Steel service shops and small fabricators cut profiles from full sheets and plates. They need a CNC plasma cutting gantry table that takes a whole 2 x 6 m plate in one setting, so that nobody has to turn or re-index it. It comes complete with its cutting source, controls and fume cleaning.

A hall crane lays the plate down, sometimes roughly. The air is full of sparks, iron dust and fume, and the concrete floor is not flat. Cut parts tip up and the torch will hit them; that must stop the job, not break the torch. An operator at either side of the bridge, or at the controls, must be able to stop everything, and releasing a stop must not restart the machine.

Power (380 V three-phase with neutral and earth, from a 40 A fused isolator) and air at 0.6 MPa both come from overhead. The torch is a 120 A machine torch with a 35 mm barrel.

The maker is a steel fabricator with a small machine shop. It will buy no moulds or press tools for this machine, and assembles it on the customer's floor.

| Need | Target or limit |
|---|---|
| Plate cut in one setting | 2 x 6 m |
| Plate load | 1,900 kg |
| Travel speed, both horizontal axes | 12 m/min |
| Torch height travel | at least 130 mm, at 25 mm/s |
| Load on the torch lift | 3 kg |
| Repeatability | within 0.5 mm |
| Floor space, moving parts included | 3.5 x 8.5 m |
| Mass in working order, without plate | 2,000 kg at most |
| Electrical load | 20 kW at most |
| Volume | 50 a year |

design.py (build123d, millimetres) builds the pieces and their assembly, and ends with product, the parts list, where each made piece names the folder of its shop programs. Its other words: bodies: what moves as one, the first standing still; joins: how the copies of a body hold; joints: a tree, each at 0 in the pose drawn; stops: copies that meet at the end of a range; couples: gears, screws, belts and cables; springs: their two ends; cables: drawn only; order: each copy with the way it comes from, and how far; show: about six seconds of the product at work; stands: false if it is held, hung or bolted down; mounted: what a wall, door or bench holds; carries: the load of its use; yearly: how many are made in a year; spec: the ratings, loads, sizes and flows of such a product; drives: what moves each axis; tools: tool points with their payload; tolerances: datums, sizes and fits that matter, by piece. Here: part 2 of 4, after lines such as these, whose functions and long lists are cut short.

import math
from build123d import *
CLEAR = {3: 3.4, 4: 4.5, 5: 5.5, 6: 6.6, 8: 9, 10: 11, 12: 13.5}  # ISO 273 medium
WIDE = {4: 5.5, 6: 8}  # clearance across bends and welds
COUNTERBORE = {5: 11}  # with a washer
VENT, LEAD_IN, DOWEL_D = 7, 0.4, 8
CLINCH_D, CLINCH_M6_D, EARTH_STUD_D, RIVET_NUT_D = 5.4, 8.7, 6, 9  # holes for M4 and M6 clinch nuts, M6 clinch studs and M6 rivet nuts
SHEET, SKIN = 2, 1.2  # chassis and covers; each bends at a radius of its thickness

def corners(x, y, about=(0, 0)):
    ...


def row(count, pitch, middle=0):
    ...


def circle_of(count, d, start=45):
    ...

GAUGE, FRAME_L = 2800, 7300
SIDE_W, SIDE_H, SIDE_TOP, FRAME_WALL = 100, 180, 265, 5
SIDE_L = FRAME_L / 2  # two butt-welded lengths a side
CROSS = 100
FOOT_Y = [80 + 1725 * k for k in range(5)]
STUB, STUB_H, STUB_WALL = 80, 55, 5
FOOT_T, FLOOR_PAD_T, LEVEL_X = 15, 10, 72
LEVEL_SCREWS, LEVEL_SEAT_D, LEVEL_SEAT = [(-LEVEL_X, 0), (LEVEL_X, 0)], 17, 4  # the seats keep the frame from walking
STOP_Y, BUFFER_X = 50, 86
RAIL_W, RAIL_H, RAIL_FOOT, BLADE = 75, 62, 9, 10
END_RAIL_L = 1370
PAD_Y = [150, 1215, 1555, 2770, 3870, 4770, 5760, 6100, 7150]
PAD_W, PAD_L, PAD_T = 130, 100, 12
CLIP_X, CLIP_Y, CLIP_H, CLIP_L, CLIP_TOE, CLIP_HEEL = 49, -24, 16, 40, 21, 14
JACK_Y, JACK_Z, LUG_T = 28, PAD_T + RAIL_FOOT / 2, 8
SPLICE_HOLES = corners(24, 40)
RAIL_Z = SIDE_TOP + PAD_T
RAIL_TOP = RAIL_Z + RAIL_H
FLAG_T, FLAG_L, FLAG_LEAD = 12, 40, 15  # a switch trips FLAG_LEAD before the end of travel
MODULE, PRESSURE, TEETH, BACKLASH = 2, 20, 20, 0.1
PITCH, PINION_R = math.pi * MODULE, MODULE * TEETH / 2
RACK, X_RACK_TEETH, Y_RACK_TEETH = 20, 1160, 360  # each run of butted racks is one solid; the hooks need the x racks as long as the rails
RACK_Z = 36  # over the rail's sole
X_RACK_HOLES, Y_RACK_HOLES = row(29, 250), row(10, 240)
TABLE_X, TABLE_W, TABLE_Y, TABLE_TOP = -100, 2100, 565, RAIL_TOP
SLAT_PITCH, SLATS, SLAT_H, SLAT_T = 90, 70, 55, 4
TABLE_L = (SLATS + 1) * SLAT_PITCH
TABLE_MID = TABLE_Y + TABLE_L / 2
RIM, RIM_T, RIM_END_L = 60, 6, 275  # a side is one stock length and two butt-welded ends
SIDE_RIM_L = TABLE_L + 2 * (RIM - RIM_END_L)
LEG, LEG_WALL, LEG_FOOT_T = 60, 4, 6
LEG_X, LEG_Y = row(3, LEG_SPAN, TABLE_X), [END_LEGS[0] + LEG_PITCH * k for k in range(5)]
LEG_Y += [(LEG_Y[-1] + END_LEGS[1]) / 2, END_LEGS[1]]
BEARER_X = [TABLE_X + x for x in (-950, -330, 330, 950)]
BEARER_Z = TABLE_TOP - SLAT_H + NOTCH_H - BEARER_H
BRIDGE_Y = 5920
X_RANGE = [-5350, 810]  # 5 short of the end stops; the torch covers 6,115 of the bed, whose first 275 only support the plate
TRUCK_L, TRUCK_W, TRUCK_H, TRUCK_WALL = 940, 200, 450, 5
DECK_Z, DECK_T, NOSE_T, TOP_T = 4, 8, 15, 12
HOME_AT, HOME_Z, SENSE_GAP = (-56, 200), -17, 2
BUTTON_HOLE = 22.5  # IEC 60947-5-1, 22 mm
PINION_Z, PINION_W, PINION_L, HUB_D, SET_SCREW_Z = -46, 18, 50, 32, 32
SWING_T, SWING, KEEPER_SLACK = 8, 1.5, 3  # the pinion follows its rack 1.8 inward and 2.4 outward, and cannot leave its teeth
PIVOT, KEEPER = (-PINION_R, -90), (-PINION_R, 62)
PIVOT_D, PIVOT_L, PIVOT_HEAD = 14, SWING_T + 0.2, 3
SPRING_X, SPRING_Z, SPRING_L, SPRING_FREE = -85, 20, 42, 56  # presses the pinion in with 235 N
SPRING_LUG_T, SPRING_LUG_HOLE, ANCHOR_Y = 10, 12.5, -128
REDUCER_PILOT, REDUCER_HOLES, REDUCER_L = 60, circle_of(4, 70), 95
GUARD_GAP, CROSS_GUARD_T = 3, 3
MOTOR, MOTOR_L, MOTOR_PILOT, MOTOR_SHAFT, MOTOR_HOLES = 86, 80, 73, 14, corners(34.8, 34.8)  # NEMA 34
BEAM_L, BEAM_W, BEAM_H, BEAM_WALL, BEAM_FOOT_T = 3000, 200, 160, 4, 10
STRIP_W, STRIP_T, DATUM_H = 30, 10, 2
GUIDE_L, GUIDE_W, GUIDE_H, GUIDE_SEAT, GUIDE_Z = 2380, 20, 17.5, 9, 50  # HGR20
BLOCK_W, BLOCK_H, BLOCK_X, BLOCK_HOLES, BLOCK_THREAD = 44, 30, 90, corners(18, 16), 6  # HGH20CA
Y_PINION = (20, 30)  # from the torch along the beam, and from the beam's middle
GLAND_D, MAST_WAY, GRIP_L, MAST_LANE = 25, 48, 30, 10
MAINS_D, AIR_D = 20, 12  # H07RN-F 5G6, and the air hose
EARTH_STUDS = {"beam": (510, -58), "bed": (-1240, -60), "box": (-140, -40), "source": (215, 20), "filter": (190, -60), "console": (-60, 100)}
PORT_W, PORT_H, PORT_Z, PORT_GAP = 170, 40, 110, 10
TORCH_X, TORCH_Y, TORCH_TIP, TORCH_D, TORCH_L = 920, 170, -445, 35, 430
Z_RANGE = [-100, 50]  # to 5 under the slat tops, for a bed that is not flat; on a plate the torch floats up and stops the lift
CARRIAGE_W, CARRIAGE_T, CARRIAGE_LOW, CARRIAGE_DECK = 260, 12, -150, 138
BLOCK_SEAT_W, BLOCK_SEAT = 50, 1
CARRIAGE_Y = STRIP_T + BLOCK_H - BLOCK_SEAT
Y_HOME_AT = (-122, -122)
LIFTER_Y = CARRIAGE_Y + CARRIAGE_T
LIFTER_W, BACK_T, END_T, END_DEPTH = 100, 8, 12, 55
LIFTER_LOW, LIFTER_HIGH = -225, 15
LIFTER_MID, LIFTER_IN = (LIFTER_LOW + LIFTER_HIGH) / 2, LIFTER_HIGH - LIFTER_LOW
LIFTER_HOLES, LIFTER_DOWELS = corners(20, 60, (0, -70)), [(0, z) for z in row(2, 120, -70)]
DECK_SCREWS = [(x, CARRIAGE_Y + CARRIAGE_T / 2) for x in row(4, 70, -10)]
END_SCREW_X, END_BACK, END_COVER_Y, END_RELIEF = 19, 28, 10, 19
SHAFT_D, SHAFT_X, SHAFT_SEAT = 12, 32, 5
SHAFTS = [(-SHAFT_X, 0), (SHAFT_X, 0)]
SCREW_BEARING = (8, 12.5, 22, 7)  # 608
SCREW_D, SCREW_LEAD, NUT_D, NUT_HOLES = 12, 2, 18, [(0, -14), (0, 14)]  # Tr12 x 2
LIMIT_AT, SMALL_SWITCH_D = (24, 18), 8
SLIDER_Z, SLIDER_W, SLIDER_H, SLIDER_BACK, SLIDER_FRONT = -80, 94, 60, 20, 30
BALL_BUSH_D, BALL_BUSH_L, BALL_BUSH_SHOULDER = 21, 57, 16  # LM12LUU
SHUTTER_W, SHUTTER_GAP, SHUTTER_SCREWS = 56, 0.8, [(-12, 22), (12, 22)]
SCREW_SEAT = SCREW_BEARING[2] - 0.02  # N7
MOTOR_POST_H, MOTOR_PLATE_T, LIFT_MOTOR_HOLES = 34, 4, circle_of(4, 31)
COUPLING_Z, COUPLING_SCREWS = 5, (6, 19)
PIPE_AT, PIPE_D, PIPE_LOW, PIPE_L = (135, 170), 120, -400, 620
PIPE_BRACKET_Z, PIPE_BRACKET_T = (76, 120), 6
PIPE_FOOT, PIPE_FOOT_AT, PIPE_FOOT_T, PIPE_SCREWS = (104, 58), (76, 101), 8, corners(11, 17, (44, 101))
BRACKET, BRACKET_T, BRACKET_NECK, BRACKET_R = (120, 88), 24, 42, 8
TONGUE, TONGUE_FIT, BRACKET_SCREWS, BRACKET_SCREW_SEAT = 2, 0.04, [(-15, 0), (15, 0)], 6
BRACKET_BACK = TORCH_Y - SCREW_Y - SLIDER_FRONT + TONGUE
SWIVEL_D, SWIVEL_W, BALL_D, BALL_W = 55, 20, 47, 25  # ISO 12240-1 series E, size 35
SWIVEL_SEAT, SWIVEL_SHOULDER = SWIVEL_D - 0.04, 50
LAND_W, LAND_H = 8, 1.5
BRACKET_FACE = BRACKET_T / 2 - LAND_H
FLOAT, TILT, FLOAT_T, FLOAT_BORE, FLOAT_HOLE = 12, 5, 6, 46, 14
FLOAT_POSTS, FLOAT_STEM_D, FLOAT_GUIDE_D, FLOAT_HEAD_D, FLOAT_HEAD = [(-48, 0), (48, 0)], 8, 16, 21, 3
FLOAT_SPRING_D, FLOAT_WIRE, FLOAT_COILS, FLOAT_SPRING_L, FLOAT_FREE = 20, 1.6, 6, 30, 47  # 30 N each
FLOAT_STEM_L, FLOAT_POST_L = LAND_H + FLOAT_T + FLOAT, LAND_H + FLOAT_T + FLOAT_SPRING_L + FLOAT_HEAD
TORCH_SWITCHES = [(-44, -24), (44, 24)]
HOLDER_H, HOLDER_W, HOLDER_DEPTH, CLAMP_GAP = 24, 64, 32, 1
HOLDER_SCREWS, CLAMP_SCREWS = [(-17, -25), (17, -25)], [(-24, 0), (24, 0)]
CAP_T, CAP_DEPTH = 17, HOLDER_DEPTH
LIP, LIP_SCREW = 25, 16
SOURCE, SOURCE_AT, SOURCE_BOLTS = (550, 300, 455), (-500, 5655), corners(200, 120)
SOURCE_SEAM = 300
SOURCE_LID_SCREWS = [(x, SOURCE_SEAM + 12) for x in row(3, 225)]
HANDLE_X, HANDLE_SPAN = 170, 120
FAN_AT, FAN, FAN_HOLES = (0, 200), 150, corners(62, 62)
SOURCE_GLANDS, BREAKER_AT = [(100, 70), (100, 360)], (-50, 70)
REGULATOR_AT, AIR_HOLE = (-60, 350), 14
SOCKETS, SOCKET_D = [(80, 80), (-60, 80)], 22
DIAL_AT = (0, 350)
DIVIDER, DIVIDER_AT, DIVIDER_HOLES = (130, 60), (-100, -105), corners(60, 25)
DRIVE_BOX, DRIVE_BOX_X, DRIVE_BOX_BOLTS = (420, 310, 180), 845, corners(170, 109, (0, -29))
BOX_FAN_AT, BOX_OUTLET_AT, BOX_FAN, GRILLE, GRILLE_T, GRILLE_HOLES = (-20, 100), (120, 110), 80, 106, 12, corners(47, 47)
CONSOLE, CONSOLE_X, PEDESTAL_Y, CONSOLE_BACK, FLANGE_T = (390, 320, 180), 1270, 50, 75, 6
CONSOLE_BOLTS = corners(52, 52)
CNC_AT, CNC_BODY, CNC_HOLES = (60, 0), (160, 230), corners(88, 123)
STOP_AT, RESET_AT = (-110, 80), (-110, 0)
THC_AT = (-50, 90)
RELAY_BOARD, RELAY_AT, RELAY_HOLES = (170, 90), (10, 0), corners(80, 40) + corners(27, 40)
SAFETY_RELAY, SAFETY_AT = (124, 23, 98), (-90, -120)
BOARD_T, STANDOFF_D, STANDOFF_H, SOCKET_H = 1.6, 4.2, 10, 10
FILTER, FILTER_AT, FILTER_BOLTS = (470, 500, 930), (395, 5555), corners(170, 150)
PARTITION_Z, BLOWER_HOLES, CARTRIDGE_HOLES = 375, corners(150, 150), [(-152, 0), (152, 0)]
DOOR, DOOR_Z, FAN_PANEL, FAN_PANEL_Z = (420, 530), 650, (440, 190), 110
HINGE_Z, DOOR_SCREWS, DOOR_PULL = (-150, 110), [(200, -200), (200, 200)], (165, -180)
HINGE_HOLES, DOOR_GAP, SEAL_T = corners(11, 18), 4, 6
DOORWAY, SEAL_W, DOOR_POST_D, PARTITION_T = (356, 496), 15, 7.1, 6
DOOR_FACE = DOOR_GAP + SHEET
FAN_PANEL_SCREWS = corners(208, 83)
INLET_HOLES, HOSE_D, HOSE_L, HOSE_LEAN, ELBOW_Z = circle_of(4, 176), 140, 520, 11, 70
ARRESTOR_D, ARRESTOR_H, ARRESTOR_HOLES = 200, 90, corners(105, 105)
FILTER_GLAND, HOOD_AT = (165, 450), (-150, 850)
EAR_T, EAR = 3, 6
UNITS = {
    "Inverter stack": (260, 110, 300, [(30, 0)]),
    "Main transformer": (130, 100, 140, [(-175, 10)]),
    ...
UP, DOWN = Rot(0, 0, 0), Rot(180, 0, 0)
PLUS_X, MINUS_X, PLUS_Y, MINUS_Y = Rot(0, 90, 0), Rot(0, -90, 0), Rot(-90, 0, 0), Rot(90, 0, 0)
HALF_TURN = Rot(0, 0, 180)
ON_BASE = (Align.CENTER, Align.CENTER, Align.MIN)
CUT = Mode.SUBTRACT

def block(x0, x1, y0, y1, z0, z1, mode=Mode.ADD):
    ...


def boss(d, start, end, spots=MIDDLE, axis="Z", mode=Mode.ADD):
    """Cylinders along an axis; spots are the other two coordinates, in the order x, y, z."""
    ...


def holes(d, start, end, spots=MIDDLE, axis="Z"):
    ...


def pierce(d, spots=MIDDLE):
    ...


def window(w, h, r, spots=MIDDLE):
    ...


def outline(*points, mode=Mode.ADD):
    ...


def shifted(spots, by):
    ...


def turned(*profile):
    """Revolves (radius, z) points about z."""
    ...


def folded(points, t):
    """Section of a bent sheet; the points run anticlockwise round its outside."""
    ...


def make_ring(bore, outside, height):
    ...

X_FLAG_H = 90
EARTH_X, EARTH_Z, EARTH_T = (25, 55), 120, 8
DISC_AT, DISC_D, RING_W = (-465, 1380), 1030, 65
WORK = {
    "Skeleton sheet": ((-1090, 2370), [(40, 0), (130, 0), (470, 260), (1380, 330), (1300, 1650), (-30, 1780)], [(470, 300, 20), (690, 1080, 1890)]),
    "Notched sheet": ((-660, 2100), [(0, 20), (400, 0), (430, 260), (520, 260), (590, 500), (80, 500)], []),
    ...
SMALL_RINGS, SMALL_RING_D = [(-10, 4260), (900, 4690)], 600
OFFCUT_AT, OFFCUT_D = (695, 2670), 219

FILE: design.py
def make_mast_grommet():
    hole = MAST_WAY
    with BuildPart() as grommet:
        boss(hole, 0, BEAM_WALL)
        boss(hole + 3, BEAM_WALL, BEAM_WALL + 2)
        boss(hole + 6, -2, 0)
        holes(hole - 5, -2, BEAM_WALL + 2)
    return grommet.part


def make_cord_grip():
    """Plugs the mast's mouth, and grips the mains cable and the air hose."""
    with BuildPart() as grip:
        for size, depth in ((LEG - 2 * LEG_WALL + 1.5, -GRIP_L), (LEG, 5)):
            with BuildSketch():
                RectangleRounded(size, size, LEG_WALL + 1)
                pierce(MAINS_D, [(0, MAST_LANE)])
                pierce(AIR_D, [(0, -MAST_LANE)])
            extrude(amount=depth)
    return grip.part


def make_port_grommet():
    with BuildPart() as grommet:
        for grow, start, end, mode in ((0, -SHEET - 2, PORT_GAP + BEAM_WALL + 2, Mode.ADD), (12, 0, PORT_GAP, Mode.ADD), (-6, -10, 20, CUT)):
            with BuildSketch(Plane.XY.offset(start)):
                SlotOverall(PORT_W + grow, PORT_H + grow)
            extrude(amount=end - start, mode=mode)
    return grommet.part


# Carriage and lifter

END_SCREWS = corners(END_SCREW_X, (LIFTER_IN + END_T) / 2, (0, LIFTER_MID))
BLOCK_SCREWS = [spot for at in corners(BLOCK_X, GUIDE_Z) for spot in shifted(BLOCK_HOLES, at)]
BLOCK_SEAT_Z = (-GUIDE_Z, GUIDE_Z + (BLOCK_W - BLOCK_SEAT_W) / 2)  # the upper seat's edge hangs on its blocks
JUNCTION_AT, JUNCTION = (-77, 102), (104, 50, 30)
JUNCTION_SOCKETS = [(x, y) for y in row(2, 22) for x in row(4, 20)]  # M12, IEC 61076-2-101


def ear_holes(length, at=(0, 0)):
    return shifted([(EAR - length / 2, 0), (length / 2 - EAR, 0)], at)


def make_carriage_plate():
    half, tail, top = CARRIAGE_W / 2, LIFTER_W / 2, CARRIAGE_DECK - DECK_T
    with BuildPart() as plate:
        with BuildSketch(Plane.XZ) as profile:
            outline((-half, -82), (-tail, CARRIAGE_LOW), (tail, CARRIAGE_LOW), (half, -82), (half, top), (-half, top))
            fillet(profile.vertices(), 6)
            pierce(CLEAR[5], BLOCK_SCREWS)
            pierce(6, LIFTER_HOLES + PIPE_SCREWS)
            pierce(DOWEL_D, LIFTER_DOWELS)
            pierce(12, [spot for spot in END_SCREWS if spot[1] > 0])
            pierce(4, ear_holes(JUNCTION[0], JUNCTION_AT))
        extrude(amount=-CARRIAGE_T)
        for z in BLOCK_SEAT_Z:
            block(-half, half, 0, BLOCK_SEAT, z - BLOCK_SEAT_W / 2, z + BLOCK_SEAT_W / 2, CUT)
        holes(6, top - 14, top, shifted(DECK_SCREWS, (0, -CARRIAGE_Y)))
    return plate.part


Y_DRIVE_AT = (Y_PINION[0], Y_PINION[1] - BEAM_W / 2)


def make_carriage_deck():
    with BuildPart() as deck:
        with BuildSketch() as profile:
            outline((-136, -136), (110, -136), (110, LIFTER_Y), (-136, LIFTER_Y))
            fillet(profile.vertices().group_by(Axis.Y)[0], 12)
            window(72, 74, 8, shifted([(0, -3)], Y_DRIVE_AT))
            pierce(8, shifted([(y, -x) for x, y in (PIVOT, KEEPER)], Y_DRIVE_AT))
            pierce(12, [Y_HOME_AT])
            pierce(CLEAR[6], DECK_SCREWS)
        extrude(amount=-DECK_T)
    return deck.part


def make_cross_guard():
    """A skirt under the carriage's deck, round the pinion and over the rack."""
    left, right, back, y = -100, 104, 32, Y_DRIVE_AT[1]
    low, top = BEAM_H / 2 + GUARD_GAP + 1, CARRIAGE_DECK - DECK_T
    with BuildPart() as guard:
        extrude(Plane.XY.offset(low) * folded([(left, back), (left, y - 43), (right, y - 43), (right, back)], CROSS_GUARD_T), top - low)
        block(left, right, y + PINION_R - MODULE - GUARD_GAP, back, low, BEAM_H / 2 + STRIP_T + RACK + GUARD_GAP, CUT)
    return guard.part


def make_pipe_foot():
    """Its screws lie beside the pipe, which comes off to free those of the guide blocks."""
    with BuildPart() as foot:
        with BuildSketch(Plane.XZ):
            with Locations(PIPE_FOOT_AT):
                RectangleRounded(*PIPE_FOOT, 4)
            pierce(CLEAR[6], PIPE_SCREWS)
        extrude(amount=-PIPE_FOOT_T)
    return foot.part


def make_pipe_bracket():
    root = LIFTER_Y + PIPE_FOOT_T - PIPE_AT[1]
    with BuildPart() as bracket:
        with BuildSketch():
            Circle(PIPE_D / 2 + 12)
            outline((-70, root), (-12, root), (30, -50), (-55, -30))
            pierce(PIPE_D + 0.4)
        extrude(amount=PIPE_BRACKET_T)
    return bracket.part


def make_suction_pipe():
    return make_ring(PIPE_D - 2 * SHEET, PIPE_D, PIPE_L)


def make_lifter_back():
    with BuildPart() as back:
        with BuildSketch(Plane.XZ):
            Rectangle(LIFTER_W, LIFTER_IN + 2 * END_T)
            pierce(CLEAR[6], shifted(LIFTER_HOLES, (0, -LIFTER_MID)))
            pierce(DOWEL_D, shifted(LIFTER_DOWELS, (0, -LIFTER_MID)))
            pierce(CLEAR[5], shifted(END_SCREWS, (0, -LIFTER_MID)))
        extrude(amount=-BACK_T)
    return back.part


def make_lifter_end():
    """Its inner face is z = 0, with the lead screw on the axis."""
    half = LIFTER_W / 2
    with BuildPart() as end:
        block(-half, half, -END_BACK, END_DEPTH - END_BACK, -END_T, 0)
        holes(SCREW_SEAT, -SCREW_BEARING[3], 0)
        holes(SHAFT_D, -SHAFT_SEAT, 0, SHAFTS)
        chamfer(end.edges().filter_by(GeomType.CIRCLE).group_by(Axis.Z)[-1], LEAD_IN)
        holes(END_RELIEF, -END_T, 0)
        holes(CLEAR[5], -END_T, 0, SHAFTS)
        holes(SMALL_SWITCH_D, -END_T, 0, [LIMIT_AT])
        holes(5, -END_BACK, 14 - END_BACK, [(x, -END_T / 2) for x in (-END_SCREW_X, END_SCREW_X)], "Y")
        for start in (-half, half - 11):
            holes(4, start, start + 11, [(END_COVER_Y, -END_T / 2)], "X")
    return end.part


def make_guide_shaft():
    end = LIFTER_IN / 2 + SHAFT_SEAT
    with BuildPart() as shaft:
        boss(SHAFT_D, -end, end)
        chamfer(shaft.edges().filter_by(GeomType.CIRCLE), 0.5)
        holes(5, -end, 15 - end)
        holes(5, end - 15, end)
    return shaft.part


def make_slider():
    with BuildPart() as slider:
        block(-SLIDER_W / 2, SLIDER_W / 2, -SLIDER_BACK, SLIDER_FRONT, -SLIDER_H / 2, SLIDER_H / 2)
        holes(BALL_BUSH_D, SLIDER_H / 2 - BALL_BUSH_L, SLIDER_H / 2, SHAFTS)
        holes(BALL_BUSH_SHOULDER, -SLIDER_H / 2, 0, SHAFTS)
        holes(NUT_D, -SLIDER_H / 2, SLIDER_H / 2)
        chamfer(slider.edges().filter_by(GeomType.CIRCLE).group_by(Axis.Z)[-1], LEAD_IN)
        holes(4, SLIDER_H / 2 - 11, SLIDER_H / 2, NUT_HOLES)
        for start in (-SLIDER_W / 2, SHAFT_X):
            holes(4, start, start + SLIDER_W / 2 - SHAFT_X, axis="X")
        with Locations((0, SLIDER_FRONT)):
            Box(SLIDER_W, 2 * TONGUE, BRACKET_T + TONGUE_FIT, mode=CUT)  # keeps the torch bracket square
        holes(4, SLIDER_FRONT - 9, SLIDER_FRONT, corners(*SHUTTER_SCREWS[1]), "Y")
        holes(CLEAR[5], -SLIDER_BACK, SLIDER_FRONT, BRACKET_SCREWS, "Y")
        holes(COUNTERBORE[5], -SLIDER_BACK, BRACKET_SCREW_SEAT - SLIDER_BACK, BRACKET_SCREWS, "Y")
    return slider.part


def make_lead_screw():
    """It stands on the lower bearing, with 0.5 of play under the upper one."""
    half = LIFTER_IN / 2
    top = LIFTER_IN / 2 + END_T + COUPLING_Z + 11
    with BuildPart() as screw:
        boss(SCREW_D, -half, half - 0.5)
        boss(SCREW_BEARING[0] + 0.005, -half - 8, 0)  # k5
        boss(SCREW_BEARING[0] - 0.01, 0, top)
        block(-4, 4, 3.5, 4, top - 11, top, CUT)
    return screw.part


def make_lead_nut():
    with BuildPart() as nut:
        with BuildSketch():
            SlotOverall(38, 20, rotation=90)
            pierce(CLEAR[4], NUT_HOLES)
        extrude(amount=5)
        boss(NUT_D - 0.1, -22, 0)
        holes(SCREW_D + 0.1, -22, 5)
    return nut.part


def make_coupling():
    with BuildPart() as coupling:
        boss(20, 0, 25)
        holes(SCREW_BEARING[0], 0, 12)
        holes(6, 12, 25)
        holes(4, 0, 10, [(0, z) for z in COUPLING_SCREWS], "Y")
    return coupling.part


def make_motor_post():
    return make_ring(CLEAR[5], 12, MOTOR_POST_H)


def make_motor_plate():
    with BuildPart() as plate:
        with BuildSketch():
            SlotCenterToCenter(2 * SHAFT_X, 20)
            Circle(21.5)
            pierce(12.2)
            pierce(CLEAR[5], SHAFTS)
            pierce(CLEAR[3], LIFT_MOTOR_HOLES)
        extrude(amount=MOTOR_PLATE_T)
    return plate.part


LIFT_MOTOR_L = 95


def make_lift_motor():
    with BuildPart() as motor:
        turned((0, -3), (6, -3), (6, 0), (18.5, 0), (18.5, 26), (18, 26), (18, LIFT_MOTOR_L - 8), (7, LIFT_MOTOR_L - 8), (7, LIFT_MOTOR_L), (0, LIFT_MOTOR_L))
        holes(3, 0, 6, LIFT_MOTOR_HOLES)
        holes(6.05, -3, 10)
        holes(20, 10, 20)
    return motor.part


def make_lift_motor_shaft():
    with BuildPart() as shaft:
        boss(5.99, -19, 11)
        boss(19, 10.1, 19.9)
        block(-3, 3, 2.5, 3, -19, -7, CUT)
    return shaft.part


LIFTER_COVER_SCREWS = [(END_COVER_Y, z) for z in row(2, LIFTER_IN + END_T)]
COVER_FRONT, COVER_EDGE = SLIDER_FRONT + 2 * SKIN + SHUTTER_GAP, BRACKET_NECK / 2 + 2


def make_lifter_cover():
    """One half; it comes off sideways, past the torch."""
    half = LIFTER_W / 2 + SKIN + 0.1
    with BuildPart() as cover:
        extrude(folded([(half, -END_BACK), (half, COVER_FRONT), (COVER_EDGE, COVER_FRONT)], SKIN), LIFTER_IN / 2 + END_T, both=True)
        holes(WIDE[4], 0, half, LIFTER_COVER_SCREWS, "X")
    return cover.part


def make_slot_shutter():
    """Rides on the slider behind the cover, and keeps its slot shut over the whole stroke."""
    start, end = BRACKET_T / 2 + 1, LIFTER_HIGH + END_T - SLIDER_Z - Z_RANGE[0]
    with BuildPart() as shutter:
        with BuildSketch(Plane.XZ):
            with Locations((0, (start + end) / 2)):
                RectangleRounded(SHUTTER_W, end - start, 3)
            pierce(CLEAR[4], SHUTTER_SCREWS)
        extrude(amount=-SKIN)
    return shutter.part


# Floating torch mount


def make_torch_bracket():
    x, y, neck, top = BRACKET[0] / 2, BRACKET[1] / 2, BRACKET_NECK / 2, BRACKET_T / 2
    with BuildPart() as bracket:
        with BuildSketch() as profile:
            outline((-neck, -BRACKET_BACK), (neck, -BRACKET_BACK), (neck, -y), (x, -y), (x, y), (-x, y), (-x, -y), (-neck, -y))
            fillet(profile.vertices().sort_by(Axis.Y)[2:], BRACKET_R)
            pierce(SWIVEL_SHOULDER)
            pierce(SMALL_SWITCH_D, TORCH_SWITCHES)
        extrude(amount=top, both=True)
        block(-x, x, LAND_W - y, y - LAND_W, BRACKET_FACE, top, CUT)
        holes(SWIVEL_SEAT, BRACKET_FACE - SWIVEL_W, top)
        chamfer(bracket.edges().filter_by(GeomType.CIRCLE).group_by(SortBy.RADIUS)[-1].sort_by(Axis.Z)[-1], LEAD_IN)
        holes(4, BRACKET_FACE - 12, top, FLOAT_POSTS)
        holes(5, -BRACKET_BACK, 15 - BRACKET_BACK, BRACKET_SCREWS, "Y")
    return bracket.part


def make_swivel_ring():
    with BuildPart() as ring:
        Cylinder(SWIVEL_D / 2, SWIVEL_W)
        Sphere(BALL_D / 2 + 0.03, mode=CUT)
    return ring.part


def make_swivel_ball():
    with BuildPart() as ball:
        Sphere(BALL_D / 2)
        Box(BALL_D + 1, BALL_D + 1, BALL_W, mode=Mode.INTERSECT)
        holes(TORCH_D + 0.06, -BALL_W, BALL_W)
    return ball.part


def make_float_plate():
    with BuildPart() as plate:
        with BuildSketch():
            RectangleRounded(*BRACKET, BRACKET_R)
            pierce(FLOAT_BORE)
            pierce(FLOAT_HOLE, FLOAT_POSTS)
            pierce(5, HOLDER_SCREWS)
        extrude(amount=FLOAT_T)
    return plate.part


def make_float_post():
    """Its head seats the spring, and the step under its guide ends the float."""
    with BuildPart() as post:
        boss(FLOAT_STEM_D, 0, FLOAT_STEM_L)
        boss(FLOAT_GUIDE_D, FLOAT_STEM_L, FLOAT_POST_L)
        boss(FLOAT_HEAD_D, FLOAT_POST_L - FLOAT_HEAD, FLOAT_POST_L)
        holes(CLEAR[4], 0, FLOAT_POST_L)
    return post.part


def make_float_spring():
    return make_ring(FLOAT_SPRING_D - 2 * FLOAT_WIRE, FLOAT_SPRING_D, FLOAT_SPRING_L)


def make_torch_holder():
    with BuildPart() as holder:
        block(-HOLDER_W / 2, HOLDER_W / 2, -CLAMP_GAP - HOLDER_DEPTH, -CLAMP_GAP, -HOLDER_H / 2, HOLDER_H / 2)
        holes(TORCH_D, -HOLDER_H / 2, HOLDER_H / 2)
        holes(CLEAR[5], -HOLDER_H / 2, HOLDER_H / 2, HOLDER_SCREWS)
        holes(5, -CLAMP_GAP - 14, 0, CLAMP_SCREWS, "Y")
    return holder.part


def make_torch_cap():
    with BuildPart() as cap:
        block(-HOLDER_W / 2, HOLDER_W / 2, CLAMP_GAP, CLAMP_GAP + CAP_DEPTH, -HOLDER_H / 2, HOLDER_H / 2)
        holes(TORCH_D, -HOLDER_H / 2, HOLDER_H / 2)
        holes(CLEAR[5], 0, HOLDER_W, CLAMP_SCREWS, "Y")
        holes(COUNTERBORE[5], CLAMP_GAP + CAP_T, HOLDER_W, CLAMP_SCREWS, "Y")
    return cap.part


AIR_WAYS, AIR_WAY_D = circle_of(6, 11), 1.2


def make_torch():
    """Machine torch body, from the nozzle's tip; the air passage runs down its middle."""
    r = TORCH_D / 2
    with BuildPart() as torch:
        turned((3, 30), (13, 30), (13, 45), (r, 45), (r, TORCH_L - 20), (11, TORCH_L), (3, TORCH_L))
        holes(13, 41, 44)
        holes(AIR_WAY_D, 30, 41, AIR_WAYS)
    return torch.part


def make_swirl_ring():
    # Its slanted jets are drawn straight
    with BuildPart() as ring:
        boss(20, 20, 30)
        holes(9.1, 20, 30)
        holes(AIR_WAY_D, 20, 30, AIR_WAYS)
    return ring.part


def make_electrode():
    with BuildPart() as electrode:
        turned((0, 7), (2.5, 7), (4.5, 11), (4.5, 30), (3, 30), (3, 38), (0, 38))
    return electrode.part


def make_nozzle():
    with BuildPart() as nozzle:
        turned((0.8, 0), (3, 0), (8, 9), (8, 16), (10, 16), (10, 20), (6, 20), (6, 10), (0.8, 3))
    return nozzle.part


def make_retaining_cap():
    with BuildPart() as cap:
        turned((8.1, 12), (11, 12), (16, 26), (16, 44), (13, 44), (13, 29), (10.1, 27), (10.1, 16), (8.1, 16))
    return cap.part


# Cabinets


def side_screws(size):
    return [(x, LIP_SCREW) for x in row(2, size[0] - 100)]


def lip_screws(size):
    return corners(size[0] / 2 - LIP_SCREW, size[1] / 2 - 40)


def chassis(size):
    """A floor with two low flanges, and two end panels with lips."""
    x, y, h = size[0] / 2, size[1] / 2, size[2]
    extrude(Plane.XZ * folded([(LIP - x, h), (-x, h), (-x, 0), (x, 0), (x, h), (x - LIP, h)], SHEET), y - SHEET - 0.5, both=True)
    block(18 - x, x - 18, y - 3 * SHEET, y, 0, SHEET, CUT)
    block(18 - x, x - 18, -y, 3 * SHEET - y, 0, SHEET, CUT)
    extrude(Plane.YZ * folded([(-y, LIP), (-y, 0), (y, 0), (y, LIP)], SHEET), x - 21, both=True)
    holes(CLINCH_D, -y, y, side_screws(size), "Y")
    holes(CLINCH_D, h - SHEET, h, lip_screws(size))


def hood(size, half, low, screws, t=SKIN):
    """A cover bent down over both sides of a chassis."""
    y, top = half + t + 0.1, size[2] + t
    extrude(Plane.YZ * folded([(y, low), (y, top), (-y, top), (-y, low)], t), size[0] / 2, both=True)
    holes(WIDE[4], -y, y, screws, "Y")
    holes(WIDE[4], size[2], top, lip_screws(size))


SOURCE_UNITS = ["Inverter stack", "Main transformer", "Output reactor", "Arc starter", "Air valve", "Pilot resistor"]
BOX_UNITS = [name for name in UNITS if name not in SOURCE_UNITS]
HANDLE_SCREWS = corners(HANDLE_X, HANDLE_SPAN / 2)
REGULATOR, DIAL, THC, SWITCH_HOOD = (80, 50, 60), (220, 90, 14), (190, 120, 45), (180, 70, 100)
BREAKER = (120, 70, 45)
BACK_PANEL_SCREWS = ear_holes(REGULATOR[0], REGULATOR_AT) + ear_holes(BREAKER[0], BREAKER_AT)


def unit_screws(names):
    return [spot for name in names for at in UNITS[name][3] for spot in ear_holes(UNITS[name][0], at)]


def make_source_chassis():
    x = SOURCE[0] / 2
    with BuildPart() as part:
        chassis(SOURCE)
        holes(WIDE[6], 0, SHEET, SOURCE_BOLTS)
        holes(CLINCH_D, 0, SHEET, unit_screws(SOURCE_UNITS))
        holes(EARTH_STUD_D, 0, SHEET, [EARTH_STUDS["source"]])
        holes(STANDOFF_D, 0, SHEET, shifted(DIVIDER_HOLES, DIVIDER_AT))
        with BuildSketch(Plane.YZ):
            with Locations(*[(FAN_AT[0], z) for z in row(12, 12, FAN_AT[1])]):
                SlotOverall(108, 8)
        extrude(amount=x, both=True, mode=CUT)
        holes(CLINCH_D, x - SHEET, x, shifted(FAN_HOLES, FAN_AT) + BACK_PANEL_SCREWS, "X")
        holes(50, x - SHEET, x, [BREAKER_AT], "X")
        holes(AIR_HOLE, x - SHEET, x, [REGULATOR_AT], "X")
        holes(GLAND_D + 0.5, x - SHEET, x, SOURCE_GLANDS, "X")
        holes(BUTTON_HOLE, -x, SHEET - x, SOCKETS, "X")
        holes(CLINCH_D, -x, SHEET - x, ear_holes(DIAL[0], DIAL_AT), "X")
        holes(20, -x, SHEET - x, [DIAL_AT], "X")
    return part.part


def make_source_side():
    with BuildPart() as panel:
        with BuildSketch(Plane.XZ):
            Rectangle(SOURCE[0], SOURCE_SEAM + LIP, align=(Align.CENTER, Align.MIN))
            pierce(WIDE[4], side_screws(SOURCE))
            pierce(CLINCH_D, SOURCE_LID_SCREWS)
            with Locations(*[(-185, z) for z in row(16, 14, 150)]):
                SlotOverall(60, 6, mode=CUT)
        extrude(amount=SHEET / 2, both=True)
    return panel.part


def make_source_lid():
    with BuildPart() as lid:
        hood(SOURCE, SOURCE[1] / 2 + SHEET, SOURCE_SEAM, SOURCE_LID_SCREWS, SHEET)
        holes(CLINCH_D, SOURCE[2], SOURCE[2] + SHEET, HANDLE_SCREWS)
    return lid.part


def make_handle():
    half = HANDLE_SPAN / 2
    with BuildPart() as handle:
        extrude(Plane.YZ * folded([(half - 8, 0), (half - 8, 34), (8 - half, 34), (8 - half, 0)], 7), 9, both=True)
        block(-9, 9, half - 12, half + 8, 0, EAR_T)
        block(-9, 9, -half - 8, 12 - half, 0, EAR_T)
        holes(CLEAR[4], 0, EAR_T, [(0, -half), (0, half)])
    return handle.part


def make_box_chassis():
    with BuildPart() as part:
        chassis(DRIVE_BOX)
        holes(WIDE[6], 0, SHEET, DRIVE_BOX_BOLTS)
        holes(CLINCH_D, 0, SHEET, unit_screws(BOX_UNITS))
        holes(EARTH_STUD_D, 0, SHEET, [EARTH_STUDS["box"]])
        with BuildSketch(Plane.YZ):
            with Locations((0, PORT_Z)):
                SlotOverall(PORT_W, PORT_H)
        extrude(amount=DRIVE_BOX[0], mode=CUT)
    return part.part


def make_box_cover():
    with BuildPart() as cover:
        hood(DRIVE_BOX, DRIVE_BOX[1] / 2, 3, side_screws(DRIVE_BOX))
        for at, reach in ((BOX_FAN_AT, DRIVE_BOX[1]), (BOX_OUTLET_AT, -DRIVE_BOX[1])):
            with BuildSketch(Plane.XZ):
                with Locations(at):
                    RectangleRounded(BOX_FAN + 2, BOX_FAN + 2, 2)
                    with Locations(*GRILLE_HOLES):
                        Circle(CLEAR[4] / 2)
            extrude(amount=reach, mode=CUT)
    return cover.part


def make_filter_grille(fan=False):
    # The mat behind the louvres is left out, and the fan's rotor and frame are one solid
    half = BOX_FAN / 2
    with BuildPart() as grille:
        with BuildSketch():
            RectangleRounded(GRILLE, GRILLE, 4)
            window(BOX_FAN - 4, 7, 1, [(0, y) for y in row(8, 10)])
        extrude(amount=GRILLE_T)
        holes(4, 0, 8.5, GRILLE_HOLES)
        if fan:
            block(-half, half, -half, half, -25, 0)
            holes(BOX_FAN - 3, -25, 0)
            boss(32, -24, 0)
    return grille.part


def make_console_flange():
    with BuildPart() as flange:
        with BuildSketch():
            RectangleRounded(130, 130, 8)
            pierce(60)
            pierce(6, CONSOLE_BOLTS)
        extrude(amount=FLANGE_T)
    return flange.part


def make_console_chassis():
    """Its floor is the console's back wall, and +x is upward."""
    x = CONSOLE[0] / 2
    with BuildPart() as part:
        chassis(CONSOLE)
        holes(STANDOFF_D, 0, SHEET, shifted(RELAY_HOLES, RELAY_AT))
        holes(CLINCH_D, 0, SHEET, ear_holes(SAFETY_RELAY[0], SAFETY_AT))
        holes(EARTH_STUD_D, 0, SHEET, [EARTH_STUDS["console"]])
        holes(64, -x, SHEET - x, [(0, CONSOLE_BACK)], "X")
        holes(WIDE[6], -x, SHEET - x, shifted(CONSOLE_BOLTS, (0, CONSOLE_BACK)), "X")
        holes(CLINCH_D, x - SHEET, x, ear_holes(THC[0], THC_AT), "X")
        holes(30, x - SHEET, x, [THC_AT], "X")
    return part.part


def make_console_cover():
    face = CONSOLE[2]
    with BuildPart() as cover:
        hood(CONSOLE, CONSOLE[1] / 2, 3, side_screws(CONSOLE))
        with BuildSketch(Plane.XY.offset(face)):
            with Locations(CNC_AT):
                RectangleRounded(CNC_BODY[0] + 2, CNC_BODY[1] + 2, 2)
        extrude(amount=SKIN, mode=CUT)
        holes(CLEAR[4], face, face + SKIN, shifted(CNC_HOLES, CNC_AT))
        holes(BUTTON_HOLE, face, face + SKIN, [STOP_AT, RESET_AT])
    return cover.part


def make_board(size, screws):
    with BuildPart() as board:
        with BuildSketch():
            Rectangle(*size)
            pierce(3.2, screws)
        extrude(amount=BOARD_T)
    return board.part


def make_relay_board():
    return make_board(RELAY_BOARD, RELAY_HOLES)


def make_divider_board():
    return make_board(DIVIDER, DIVIDER_HOLES)


# Makers' cases and feet differ; each electric unit is drawn as its room on two ears
def ears(size):
    """The base of a unit; gives the half length between the ears, the half width and the height."""
    length, width, height = size[:3]
    Box(length, width, EAR_T, align=ON_BASE)
    holes(CLEAR[4], 0, EAR_T, ear_holes(length))
    return length / 2 - 2 * EAR, width / 2, height


def make_cased_unit(size):
    """A closed case with a terminal strip on top."""
    with BuildPart() as unit:
        x, y, h = ears(size)
        block(-x, x, -y, y, EAR_T, h - 10)
        block(4 - x, x - 4, -7, 7, h - 10, h)
    return unit.part


def make_junction_box():
    with BuildPart() as unit:
        x, y, h = ears(JUNCTION)
        block(-x, x, -y, y, EAR_T, h - 10)
        boss(12, h - 10, h, JUNCTION_SOCKETS)
    return unit.part


def make_finned_unit(size):
    """Electronics on one side of a finned heat sink, with plugs on top."""
    with BuildPart() as unit:
        x, y, h = ears(size)
        block(-x, x, -y, y, EAR_T, h - 10)
        for z in row(6, (h - 20) / 6, (h - 7) / 2):
            block(-x, x, y / 3, y, z - h / 24, z + h / 24, CUT)
        block(4 - x, x - 4, -7, 7, h - 10, h)
    return unit.part


def make_wound_unit(size):
    """A winding in its core."""
    with BuildPart() as unit:
        x, y, h = ears(size)
        block(-x, x, -y / 2, y / 2, EAR_T, h)
        boss(2 * min(x - 12, y), h / 5, 4 * h / 5)
    return unit.part


def make_air_valve():
    with BuildPart() as valve:
        x, y, h = ears(UNITS["Air valve"])
        block(-x, x, -y, y, EAR_T, 30)
        boss(30, 30, h, [(-20, 0), (20, 0)])
    return valve.part


def make_fan():
    # Rotor and frame are one solid
    with BuildPart() as fan:
        with BuildSketch():
            RectangleRounded(FAN, FAN, 8)
            pierce(CLEAR[4], FAN_HOLES)
        extrude(amount=EAR_T)
        boss(FAN - 2, 0, 50)
        holes(FAN - 8, 0, 50)
        boss(56, 0, 48)
        block(2 - FAN / 2, FAN / 2 - 2, -4, 4, 0, 4)
        with Locations(*[Rot(0, 0, 72 * k) * Pos(44, 0, 27) * Rot(35, 0, 0) for k in range(5)]):
            Box(44, 36, 2)
    return fan.part


def make_air_regulator():
    with BuildPart() as regulator:
        x, y, h = ears(REGULATOR)
        block(-x, x, -y, y, EAR_T, h)
        boss(44, -130, -y, [(0, 34)], "Y")
        boss(34, y, 65, [(0, 34)], "Y")
        boss(42, h, h + 18)
    return regulator.part


def make_source_dial():
    with BuildPart() as dial:
        x, y, h = ears(DIAL)
        block(-x, x, -y, y, EAR_T, h)
        block(-80, -10, -18, 18, h - 1, h, CUT)
        boss(30, h, h + 18, [(25, 0), (70, 0)])
    return dial.part


def make_lead_socket():
    with BuildPart() as socket:
        turned((0, -25), (6, -25), (6, -16), (SOCKET_D / 2, -16), (SOCKET_D / 2, 0), (20, 0), (20, 8), (15, 10), (13, 45), (0, 45))
    return socket.part


def make_cnc():
    x, y = CNC_BODY[0] / 2, CNC_BODY[1] / 2
    with BuildPart() as cnc:
        with BuildSketch():
            RectangleRounded(2 * x + 32, 2 * y + 32, 6)
        extrude(amount=10)
        block(-x, x, -y, y, -45, 0)
        block(-15, 71, -110, 44, 9, 10, CUT)
        with Locations(*[(u, v, 10) for u in row(6, 24) for v in row(3, 22, 86)], *[(-45, v, 10) for v in row(7, 22, -33)]):
            Box(16, 16, 2)
        holes(4, 0, 8.5, CNC_HOLES)
    return cnc.part


def make_height_controller():
    with BuildPart() as controller:
        x, y, h = ears(THC)
        block(-x, x, -y, y, EAR_T, h)
        boss(16, y, y + 12, [(u, h / 2) for u in row(3, 45)], "Y")
    return controller.part


def make_switch_hood():
    with BuildPart() as switch:
        x, y, h = ears(SWITCH_HOOD)
        with BuildSketch(Plane.YZ):
            outline((-y, EAR_T), (y, EAR_T), (12 - y, h), (-y, h))
        extrude(amount=x, both=True)
    return switch.part


# Fume filter

HINGE_X = -DOOR[0] / 2
HINGE_SCREWS = [spot for z in HINGE_Z for spot in shifted(HINGE_HOLES, (HINGE_X, z))]
POST_SCREWS, LEAF_SCREWS = [s for s in HINGE_SCREWS if s[0] < HINGE_X], [s for s in HINGE_SCREWS if s[0] > HINGE_X]
PULL_SCREWS = shifted([(0, -HANDLE_SPAN / 2), (0, HANDLE_SPAN / 2)], DOOR_PULL)


def make_filter_front():
    """The front and the right wall."""
    x, y = FILTER[0] / 2, FILTER[1] / 2
    with BuildPart() as wall:
        extrude(Plane.XY.offset(SHEET) * folded([(-x, -y), (x, -y), (x, y - SHEET)], SHEET), FILTER[2] - 2 * SHEET)
        with BuildSketch(Plane.XZ):
            with Locations((0, DOOR_Z)):
                RectangleRounded(*DOORWAY, 10)
            with Locations((0, FAN_PANEL_Z)):
                RectangleRounded(FAN_PANEL[0] - 50, FAN_PANEL[1] - 30, 10)
        extrude(amount=y, mode=CUT)
        holes(CLINCH_D, -y, 0, shifted(POST_SCREWS, (0, DOOR_Z)) + shifted(FAN_PANEL_SCREWS, (0, FAN_PANEL_Z)), "Y")
        holes(DOOR_POST_D, -y, 0, shifted(DOOR_SCREWS, (0, DOOR_Z)), "Y")
        with BuildSketch(Plane.YZ):
            with Locations(*[(u, z) for u in row(2, 180) for z in row(10, 14, 280)]):
                SlotOverall(160, 7)  # exhaust
        extrude(amount=x, mode=CUT)
        holes(CLINCH_D, 0, x, ear_holes(SWITCH_HOOD[0], HOOD_AT), "X")
        holes(30, 0, x, [HOOD_AT], "X")
    return wall.part


def make_filter_back():
    """The back and the left wall."""
    x, y = FILTER[0] / 2, FILTER[1] / 2
    with BuildPart() as wall:
        extrude(Plane.XY.offset(SHEET) * folded([(x, y), (-x, y), (-x, SHEET - y)], SHEET), FILTER[2] - 2 * SHEET)
        holes(GLAND_D + 0.5, 0, y, [FILTER_GLAND], "Y")
    return wall.part

def make_filter_floor():
    with BuildPart() as floor:
        with BuildSketch():
            RectangleRounded(FILTER[0], FILTER[1], 2)
            pierce(CLINCH_M6_D, FILTER_BOLTS)
            pierce(EARTH_STUD_D, [EARTH_STUDS["filter"]])
        extrude(amount=SHEET)
    return floor.part


def make_filter_roof():
    with BuildPart() as roof:
        with BuildSketch():
            RectangleRounded(FILTER[0], FILTER[1], 2)
            pierce(HOSE_D - 14)
            pierce(CLINCH_D, INLET_HOLES + ARRESTOR_HOLES)
        extrude(amount=SHEET)
    return roof.part


PARTITION_WAY = (195, -156)


def make_filter_partition():
    with BuildPart() as partition:
        with BuildSketch():
            RectangleRounded(FILTER[0] - 2 * SHEET, FILTER[1] - 2 * SHEET, 3)
            pierce(276)
            pierce(6, BLOWER_HOLES)
            pierce(GLAND_D, [PARTITION_WAY])
        extrude(amount=PARTITION_T)
    return partition.part


BLOWER_FLANGE = 8


def make_blower():
    # Plug fan: inlet plate, impeller and motor are one solid
    with BuildPart() as blower:
        with BuildSketch():
            RectangleRounded(330, 330, 10)
            pierce(CLEAR[6], BLOWER_HOLES)
            pierce(6, CARTRIDGE_HOLES)
            pierce(160)
        extrude(amount=BLOWER_FLANGE)
        with Locations(*[Rot(0, 0, 40 * k) * Pos(105, 0, -50) * Rot(0, 0, 50) for k in range(9)]):
            Box(60, 3, 100)
        boss(270, -106, -100)
        boss(140, -270, -106)
    return blower.part


def make_cartridge():
    # Only every sixth pleat is drawn
    pleats = [p for pair in zip(circle_of(36, 276, 0), circle_of(36, 226, 5)) for p in pair]
    with BuildPart() as cartridge:
        with BuildSketch():
            Circle(140)
            SlotOverall(328, 40)
            pierce(CLEAR[6], CARTRIDGE_HOLES)
        extrude(amount=5)
        with BuildSketch(Plane.XY.offset(5)):
            outline(*pleats)
        extrude(amount=390)
        boss(280, 395, 400)
        holes(200, 0, 395)
    return cartridge.part


def make_spark_arrestor():
    """Sparks strike the floor of its cup and stay there; the air turns out through the mesh above."""
    with BuildPart() as arrestor:
        with BuildSketch():
            RectangleRounded(ARRESTOR_D + 30, ARRESTOR_D + 30, 10)
            pierce(CLEAR[4], ARRESTOR_HOLES)
        extrude(amount=SHEET)
        boss(ARRESTOR_D, 0, ARRESTOR_H)
        holes(ARRESTOR_D - 2 * SHEET, 0, ARRESTOR_H - SHEET)
        with Locations(*[Pos(0, 0, 32) * Rot(0, 0, 15 * k) for k in range(12)]):
            Box(ARRESTOR_D + 2, 18, 50, mode=CUT)  # the mesh over these windows is left out
    return arrestor.part


def make_filter_door():
    with BuildPart() as door:
        with BuildSketch(Plane.XZ):
            RectangleRounded(*DOOR, 5)
            pierce(WIDE[4], DOOR_SCREWS)
            pierce(CLINCH_D, LEAF_SCREWS + PULL_SCREWS)
        extrude(amount=SHEET)
    return door.part


def make_door_seal():
    """Foam strip on the door's back; the door squeezes it by a third."""
    with BuildPart() as seal:
        with BuildSketch(Plane.XZ):
            RectangleRounded(DOORWAY[0] + 2 * SEAL_W, DOORWAY[1] + 2 * SEAL_W, 10 + SEAL_W)
            window(*DOORWAY, 10)
        extrude(amount=-SEAL_T)
    return seal.part


def make_fan_panel():
    with BuildPart() as panel:
        with BuildSketch(Plane.XZ):
            RectangleRounded(*FAN_PANEL, 5)
            pierce(WIDE[4], FAN_PANEL_SCREWS)
        extrude(amount=SHEET)
    return panel.part


def make_door_hinge():
    # Both leaves are one solid, as the door is screwed shut in use
    with BuildPart() as hinge:
        block(-18, -0.5, -28, 28, 0, EAR_T)
        block(-4, -0.5, -28, 28, 0, DOOR_FACE + EAR_T)
        block(0, 18, -28, 28, DOOR_FACE, DOOR_FACE + EAR_T)
        boss(9, -28, 28, [(-1, DOOR_FACE + 4.6)], "Y")
        holes(CLEAR[4], 0, DOOR_FACE + EAR_T, HINGE_HOLES)
    return hinge.part


HOSE_AXIS = Pos(0, 0, ELBOW_Z) * Rot(0, HOSE_LEAN, 0)


def make_extraction_arm():
    # A corrugated duct on a ball swivel; it leans after the carriage, but is drawn stiff
    r, folds = HOSE_D / 2, 40
    wall = [(r - 6 * (1 - k % 2), 20 + (HOSE_L - 20) * k / folds) for k in range(folds + 1)]
    with BuildPart() as arm:
        boss(196, 0, EAR_T)
        boss(HOSE_D - 6, 0, ELBOW_Z)
        with Locations((0, 0, ELBOW_Z)):
            Sphere(r + 2)
        with BuildSketch(Plane(HOSE_AXIS * Plane.XZ.location)):
            outline((0, 20), *wall, (0, HOSE_L))
        revolve(axis=Axis.Z.located(HOSE_AXIS))
        holes(HOSE_D - 18, -10, ELBOW_Z + 12)
        with Locations(HOSE_AXIS):
            Cylinder(r - 8, HOSE_L, align=ON_BASE, mode=CUT)
        holes(CLEAR[4], 0, EAR_T, INLET_HOLES)
    return arm.part


# Where each copy sits, what it moves with, what holds it, and when it goes in

PLACES, BODIES = {}, {"frame": []}
JOINS, JOINTS, COUPLES, SPRINGS, STOPS = [], [], [], [], []
HERE = [Location()]
X, Y, Z = Vector(1, 0, 0), Vector(0, 1, 0), Vector(0, 0, 1)


def numbers(vector):
    return [round(v, 4) + 0.0 for v in vector]


def heading(place, way=Z):
    return numbers((place * Pos(way)).position - place.position)


def on(spots, level, facing=UP):
    """Places on a face that is square to facing; spots are the other two coordinates, in the order x, y, z."""
    axis = [abs(v) for v in heading(facing)].index(1)
    return [Pos(*spot[:axis], level, *spot[axis:]) * facing for spot in spots]


def join(kind, these, those):
    JOINS.extend([a, b, kind] for a in these for b in those)


class Stage:
    """A sub-assembly with its own frame and its steps in order."""

    def __init__(self, name, body, frame=Location()):
        self.name, self.body, self.frame, self.steps = name, body, frame, []

    def point(self, *at):
        return numbers((self.frame * Pos(*at)).position)

    def add(self, piece, places=HERE, body=None):
        known = PLACES.setdefault(piece, [])
        copies = [f"{piece}-{len(known) + k + 1}" for k in range(len(places))]
        known.extend(self.frame * place for place in places)
        BODIES.setdefault(body or self.body, []).extend(copies)
        return copies

    def step(self, copies, way=Z):
        """way: the move from their place outward, or a list of such moves."""
        if isinstance(way, list):
            self.steps.append({"put": list(copies), "path": [heading(self.frame, move) for move in way]})
        else:
            self.steps.append({"put": list(copies), "from": heading(self.frame, way.normalized()), "travel": round(way.length) if way.length > 2 else 100})
        return copies

    def put(self, piece, places=HERE, way=Z, body=None):
        return self.step(self.add(piece, places, body), way)

    def weld(self, piece, places, to, way=Z):
        copies = self.put(piece, places, way)
        join("weld", copies, to)  # MIG fillets and butt seams
        return copies

    def insert(self, piece, places, body=None, travel=25):
        """Screws, nuts and the like, which come along their own axis."""
        return self.put(piece, places, Vector(heading(places[0])) * travel, body)

    def clinch(self, sheet, places, piece="Clinch nut"):
        join("press", self.insert(piece, places, travel=10), sheet)

    def earth_stud(self, sheet, name):
        join("press", self.put("Earth stud", on([EARTH_STUDS[name]], 0), Z * -25), sheet)

    def earth_lead(self, name, level=SHEET, facing=UP):
        seat, = on([EARTH_STUDS[name]], level, facing)
        self.insert("Ring terminal", [seat])
        self.insert("Nut M6", [seat * Pos(0, 0, 1)])

    def bolt_down(self, places, screw="Cap screw M6x16", way=None):
        for piece, lift in (("Washer M6", 0), (screw, 1.6)):
            self.put(piece, [place * Pos(0, 0, lift) for place in places], way or Vector(heading(places[0])) * 25)

    def mount(self, stage, way=Z):
        self.steps.append({"group": stage.name, "steps": stage.steps})
        self.step(["@" + stage.name], way)

    def joint(self, name, kind, parent, child, at, axis, **more):
        JOINTS.append({"name": name, "type": kind, "on": parent, "moves": child, "at": self.point(*at), "axis": heading(self.frame, axis), **more})


def build_frame(site):
    sides = {}
    for x in row(2, GAUGE):
        near, far = on([(x, y) for y in row(2, SIDE_L, SIDE_L)], SIDE_TOP - SIDE_H / 2)
        first = site.put("Side beam", [near])
        sides[x] = first, site.weld("Side beam", [far], first)
    for y, stop_y in zip(row(2, FRAME_L - CROSS, FRAME_L / 2), (STOP_Y, FRAME_L - STOP_Y)):
        cross = site.weld("Cross member", [Pos(0, y, SIDE_TOP - CROSS / 2)], [side[y > SIDE_L][0] for side in sides.values()])
        site.weld("End stop", on([(x, stop_y) for x in row(2, GAUGE - 2 * BUFFER_X)], SIDE_TOP), cross)
    sole = SIDE_TOP - SIDE_H - STUB_H
    for x, side in sides.items():
        out = math.copysign(1, x)
        for y in FOOT_Y:
            stub = site.weld("Foot stub", [Pos(x, y, sole)], side[y > SIDE_L], X * out)
            site.weld("Foot plate", [Pos(x, y, sole - FOOT_T)], stub, X * out)
        for y in PAD_Y:
            pad = site.weld("Rail pad", [Pos(x, y, SIDE_TOP)], side[y > SIDE_L])
            site.weld("Jack lug", [Pos(x, y + JACK_Y, SIDE_TOP) * turn * Pos(PAD_W / 2, 0) for turn in (UP, HALF_TURN)], pad)
        for end, length in zip(X_RANGE, side):
            y = BRIDGE_Y + out * HOME_AT[1] + end + math.copysign(FLAG_L / 2 - FLAG_LEAD, end)
            site.weld("X flag", [Pos(x + out * HOME_AT[0], y, RAIL_TOP + HOME_Z - SENSE_GAP - X_FLAG_H)], length)
    site.weld("Earth tab", [FRAME_EARTH], sides[-GAUGE / 2][0], X)


def build_rails(site):
    sole = SIDE_TOP - SIDE_H - STUB_H
    feet = [(x, y) for x in row(2, GAUGE) for y in FOOT_Y]
    screws = [(x + dx, y) for x, y in feet for dx in (-LEVEL_X, LEVEL_X)]
    site.put("Floor pad", on(feet, 0), [X * 220])
    site.insert("Nut M16", on(screws, sole))
    site.insert("Levelling screw", on(screws, FLOOR_PAD_T - LEVEL_SEAT + 50), travel=50)
    tracks = []
    for x, turn in zip(row(2, GAUGE), (HALF_TURN, UP)):
        out = Vector(heading(turn, X))
        splices = [(x, END_RAIL_L), (x, FRAME_L - END_RAIL_L)]
        site.put("Splice plate", on(splices, SIDE_TOP))
        rail = site.put("Middle rail", [Pos(x, FRAME_L / 2, RAIL_Z)])
        rail += site.put("End rail", [Pos(x, FRAME_L / 2, RAIL_Z) * end * Pos(0, (END_RAIL_L - FRAME_L) / 2) for end in (UP, HALF_TURN)])
        site.insert("Bolt M8x20", on([s for at in splices for s in shifted(SPLICE_HOLES, at)], RAIL_Z + RAIL_FOOT))
        for side in (UP, HALF_TURN):
            site.insert("Jack screw", [Pos(x, y + JACK_Y, SIDE_TOP + JACK_Z) * side * Pos(RAIL_W / 2 + 40, 0) * PLUS_X for y in PAD_Y], travel=45)
        clips = [Pos(x, y + CLIP_Y, RAIL_Z) * side * Pos(CLIP_X, 0) for y in PAD_Y for side in (UP, HALF_TURN)]
        site.put("Rail clip", clips)
        site.insert("Bolt M8x25", [clip * Pos(0, 0, CLIP_H) for clip in clips], travel=30)
        seat = Pos(x, FRAME_L / 2, RAIL_Z + RACK_Z) * turn * Pos(BLADE / 2, 0)
        rack = site.put("X rack", [seat], out)
        site.insert("Cap screw M6x20", [seat * Pos(-BLADE, y) * MINUS_X for y in X_RACK_HOLES])
        tracks.append((rail, rack[0]))
    return tracks


def build_table(site):
    table = Stage("table", "frame")
    legs = {}
    for y in LEG_Y:
        for x in LEG_X:
            legs[x, y] = table.weld("Table leg", [Pos(x, y, LEG_FOOT_T)], table.put("Table foot", [Pos(x, y)]))
    ties = {(k, y): table.weld("Table tie", [Pos((LEG_X[k] + LEG_X[k + 1]) / 2, y, BEARER_Z - LEG / 2)], legs[LEG_X[k], y] + legs[LEG_X[k + 1], y])
            for y in LEG_Y[1:-1] for k in (0, 1)}
    middle = Pos(TABLE_X, TABLE_MID, TABLE_TOP - RIM)
    tips, ends, bearers = {LEG_Y[0]: [], LEG_Y[-1]: []}, [], []
    for x, angle in ((LEG_X[0], 180), (LEG_X[-1], 0)):
        line = middle * Rot(0, 0, angle) * Pos(TABLE_W / 2, 0)
        side = table.weld("Side rim", [line], [legs[x, y][0] for y in LEG_Y[1:-1]])
        for y, along in zip(tips, row(2, SIDE_RIM_L + RIM_END_L)):
            tips[y] += table.weld("Rim end", [Pos(0, along) * line], side + legs[x, y])
    for y, angle in ((LEG_Y[0], -90), (LEG_Y[-1], 90)):
        ends += table.weld("End rim", [middle * Rot(0, 0, angle) * Pos(TABLE_L / 2, 0)], tips[y] + [legs[x, y][0] for x in LEG_X])
    for x in BEARER_X:
        under = [[ties[int(x > TABLE_X), y][0] for y in LEG_Y[1:-1] if (y > TABLE_MID) == far] for far in (False, True)]
        near = table.weld("Slat bearer", [Pos(x, TABLE_Y, BEARER_Z)], ends[:1] + under[0])
        bearers.append(near + table.weld("Slat bearer", [Pos(x, TABLE_Y + TABLE_L, BEARER_Z) * HALF_TURN], ends[1:] + under[1] + near))
    table.weld("Earth tab", [EARTH], legs[LEG_X[0], LEG_Y[2]], X * -40)
    site.steps += table.steps
    slats = site.put("Slat", on([(TABLE_X, y) for y in SLAT_Y], TABLE_TOP - SLAT_H))
    for slat, y in zip(slats, SLAT_Y):
        join("rests", [slat], [pair[y > TABLE_MID] for pair in bearers])
    site.put("Cable lug", list(LUGS.values()), [Z * 30])
    site.put("Bolt M8x12", [lug * Pos(0, 0, 4) for lug in LUGS.values()], [Z * 30])
    return slats


EARTH = Pos(LEG_X[0] - LEG / 2, LEG_Y[2], EARTH_Z) * HALF_TURN
FRAME_EARTH = Pos((SIDE_W - GAUGE) / 2, SIDE_L / 2 + 602, EARTH_Z)
LUGS = {"work": EARTH * Pos(EARTH_X[0], 0, EARTH_T) * HALF_TURN, "table": EARTH * Pos(EARTH_X[1], 0, EARTH_T),
        "bridge": FRAME_EARTH * Pos(EARTH_X[0], 0, EARTH_T), "frame": FRAME_EARTH * Pos(EARTH_X[1], 0, EARTH_T)}
SLAT_Y = row(SLATS, SLAT_PITCH, TABLE_MID)


def lay_work(site, slats):
    sheets = [(name, at, at[1], at[1] + max(y for _, y in points)) for name, (at, points, _) in WORK.items()]
    rounds = [("Large ring", DISC_AT, DISC_D), ("Large disc", DISC_AT, DISC_D - 3 * RING_W), ("Small disc", SMALL_RINGS[0], SMALL_RING_D - 3 * RING_W)]
    rounds += [("Small ring", at, SMALL_RING_D) for at in SMALL_RINGS] + [("Pipe offcut", OFFCUT_AT, OFFCUT_D)]
    for name, at, first, last in sheets + [(name, at, at[1] - d / 2, at[1] + d / 2) for name, at, d in rounds]:
        join("rests", site.put(name, on([at], TABLE_TOP), Z * 60), [slat for slat, y in zip(slats, SLAT_Y) if first + 10 < y < last - 10])


def build_drive(host, name, frame, travel, rolled, sense, rack, way):
    """Stepper, reducer and pinion on a swing plate. rolled: the pinion's way from the middle of a rack gap."""
    swing, output, rotor = f"{name} swing", f"{name} pinion", f"{name} rotor"
    drive = Stage(f"{name} drive", swing, host.frame * frame)
    phase = Rot(0, 0, math.degrees(rolled / PINION_R) % (360 / TEETH))
    face, motor = Pos(0, 0, SWING_T), Pos(0, 0, SWING_T + REDUCER_L)
    plate = drive.put("Swing plate")
    drive.weld("Spring lug", [Pos(SPRING_X, PIVOT[1], SWING_T)], plate)
    _, shaft, sun = drive.step(drive.add("Reducer housing", [face]) + drive.add("Reducer output", [phase], output) + drive.add("Reducer input", [face], rotor))
    drive.insert("Cap screw M6x20", on(REDUCER_HOLES, 0, DOWN))
    stepper = drive.step(drive.add("Stepper stator", [motor]) + drive.add("Stepper rotor", [motor], rotor))
    join("clamp", [sun], stepper[1:])
    drive.insert("Cap screw M5x16", [motor * place for place in on(MOTOR_HOLES, 8)])
    drive.put("Key", [phase], Vector(heading(phase, X)), output)
    pinion = drive.put("Pinion", [phase * Pos(0, 0, PINION_Z)], -Z, output)
    drive.insert("Set screw M5x6", [phase * Pos(HUB_D / 2, 0, PINION_Z + SET_SCREW_Z) * PLUS_X], output)
    host.mount(drive, way)

    seat = PIVOT[1] + SPRING_LUG_T / 2
    along = lambda y: [frame * Pos(SPRING_X, y, SPRING_Z) * PLUS_Y]
    for at, out in ((PIVOT, -1), (KEEPER, 1)):
        host.put("Pivot bush", [frame * Pos(*at)], [Z * 100, Vector(heading(frame, Y * out * 450))] if isinstance(way, list) else [Z * 250])
    host.insert("Cap screw M8x20", [frame * place for place in on([PIVOT, KEEPER], PIVOT_L + PIVOT_HEAD)], travel=TRUCK_H)
    spring = host.put("Mesh spring", along(seat))
    host.put("Washer M10", along(seat + SPRING_L))
    host.insert("Spring bolt", along(seat + SPRING_L + 2), travel=115)
    host.put("Nut M10", [frame * Pos(SPRING_X, ANCHOR_Y - SPRING_LUG_T / 2, SPRING_Z) * MINUS_Y], [Vector(heading(frame, move)) for move in (Y * -40, Z * 100, Y * -350)])

    drive.joint(swing, "hinge", host.body, swing, (*PIVOT, SWING_T / 2), -Z, range=[0, SWING])
    drive.joint(output, "hinge", swing, output, (0, 0, SWING_T + 10), Z)
    drive.joint(rotor, "hinge", swing, rotor, (0, 0, SWING_T + REDUCER_L), Z)
    SPRINGS.append({"copy": spring[0], "from": [swing, drive.point(SPRING_X, seat, SPRING_Z)], "to": [host.body, drive.point(SPRING_X, seat + SPRING_L, SPRING_Z)]})
    COUPLES.append({"follows": output, "drive": travel, "ratio": sense * math.degrees(1 / PINION_R), "between": pinion + [rack]})
    COUPLES.append({"follows": rotor, "drive": output, "ratio": 5, "between": [sun, shaft], "unit": True})
    return stepper
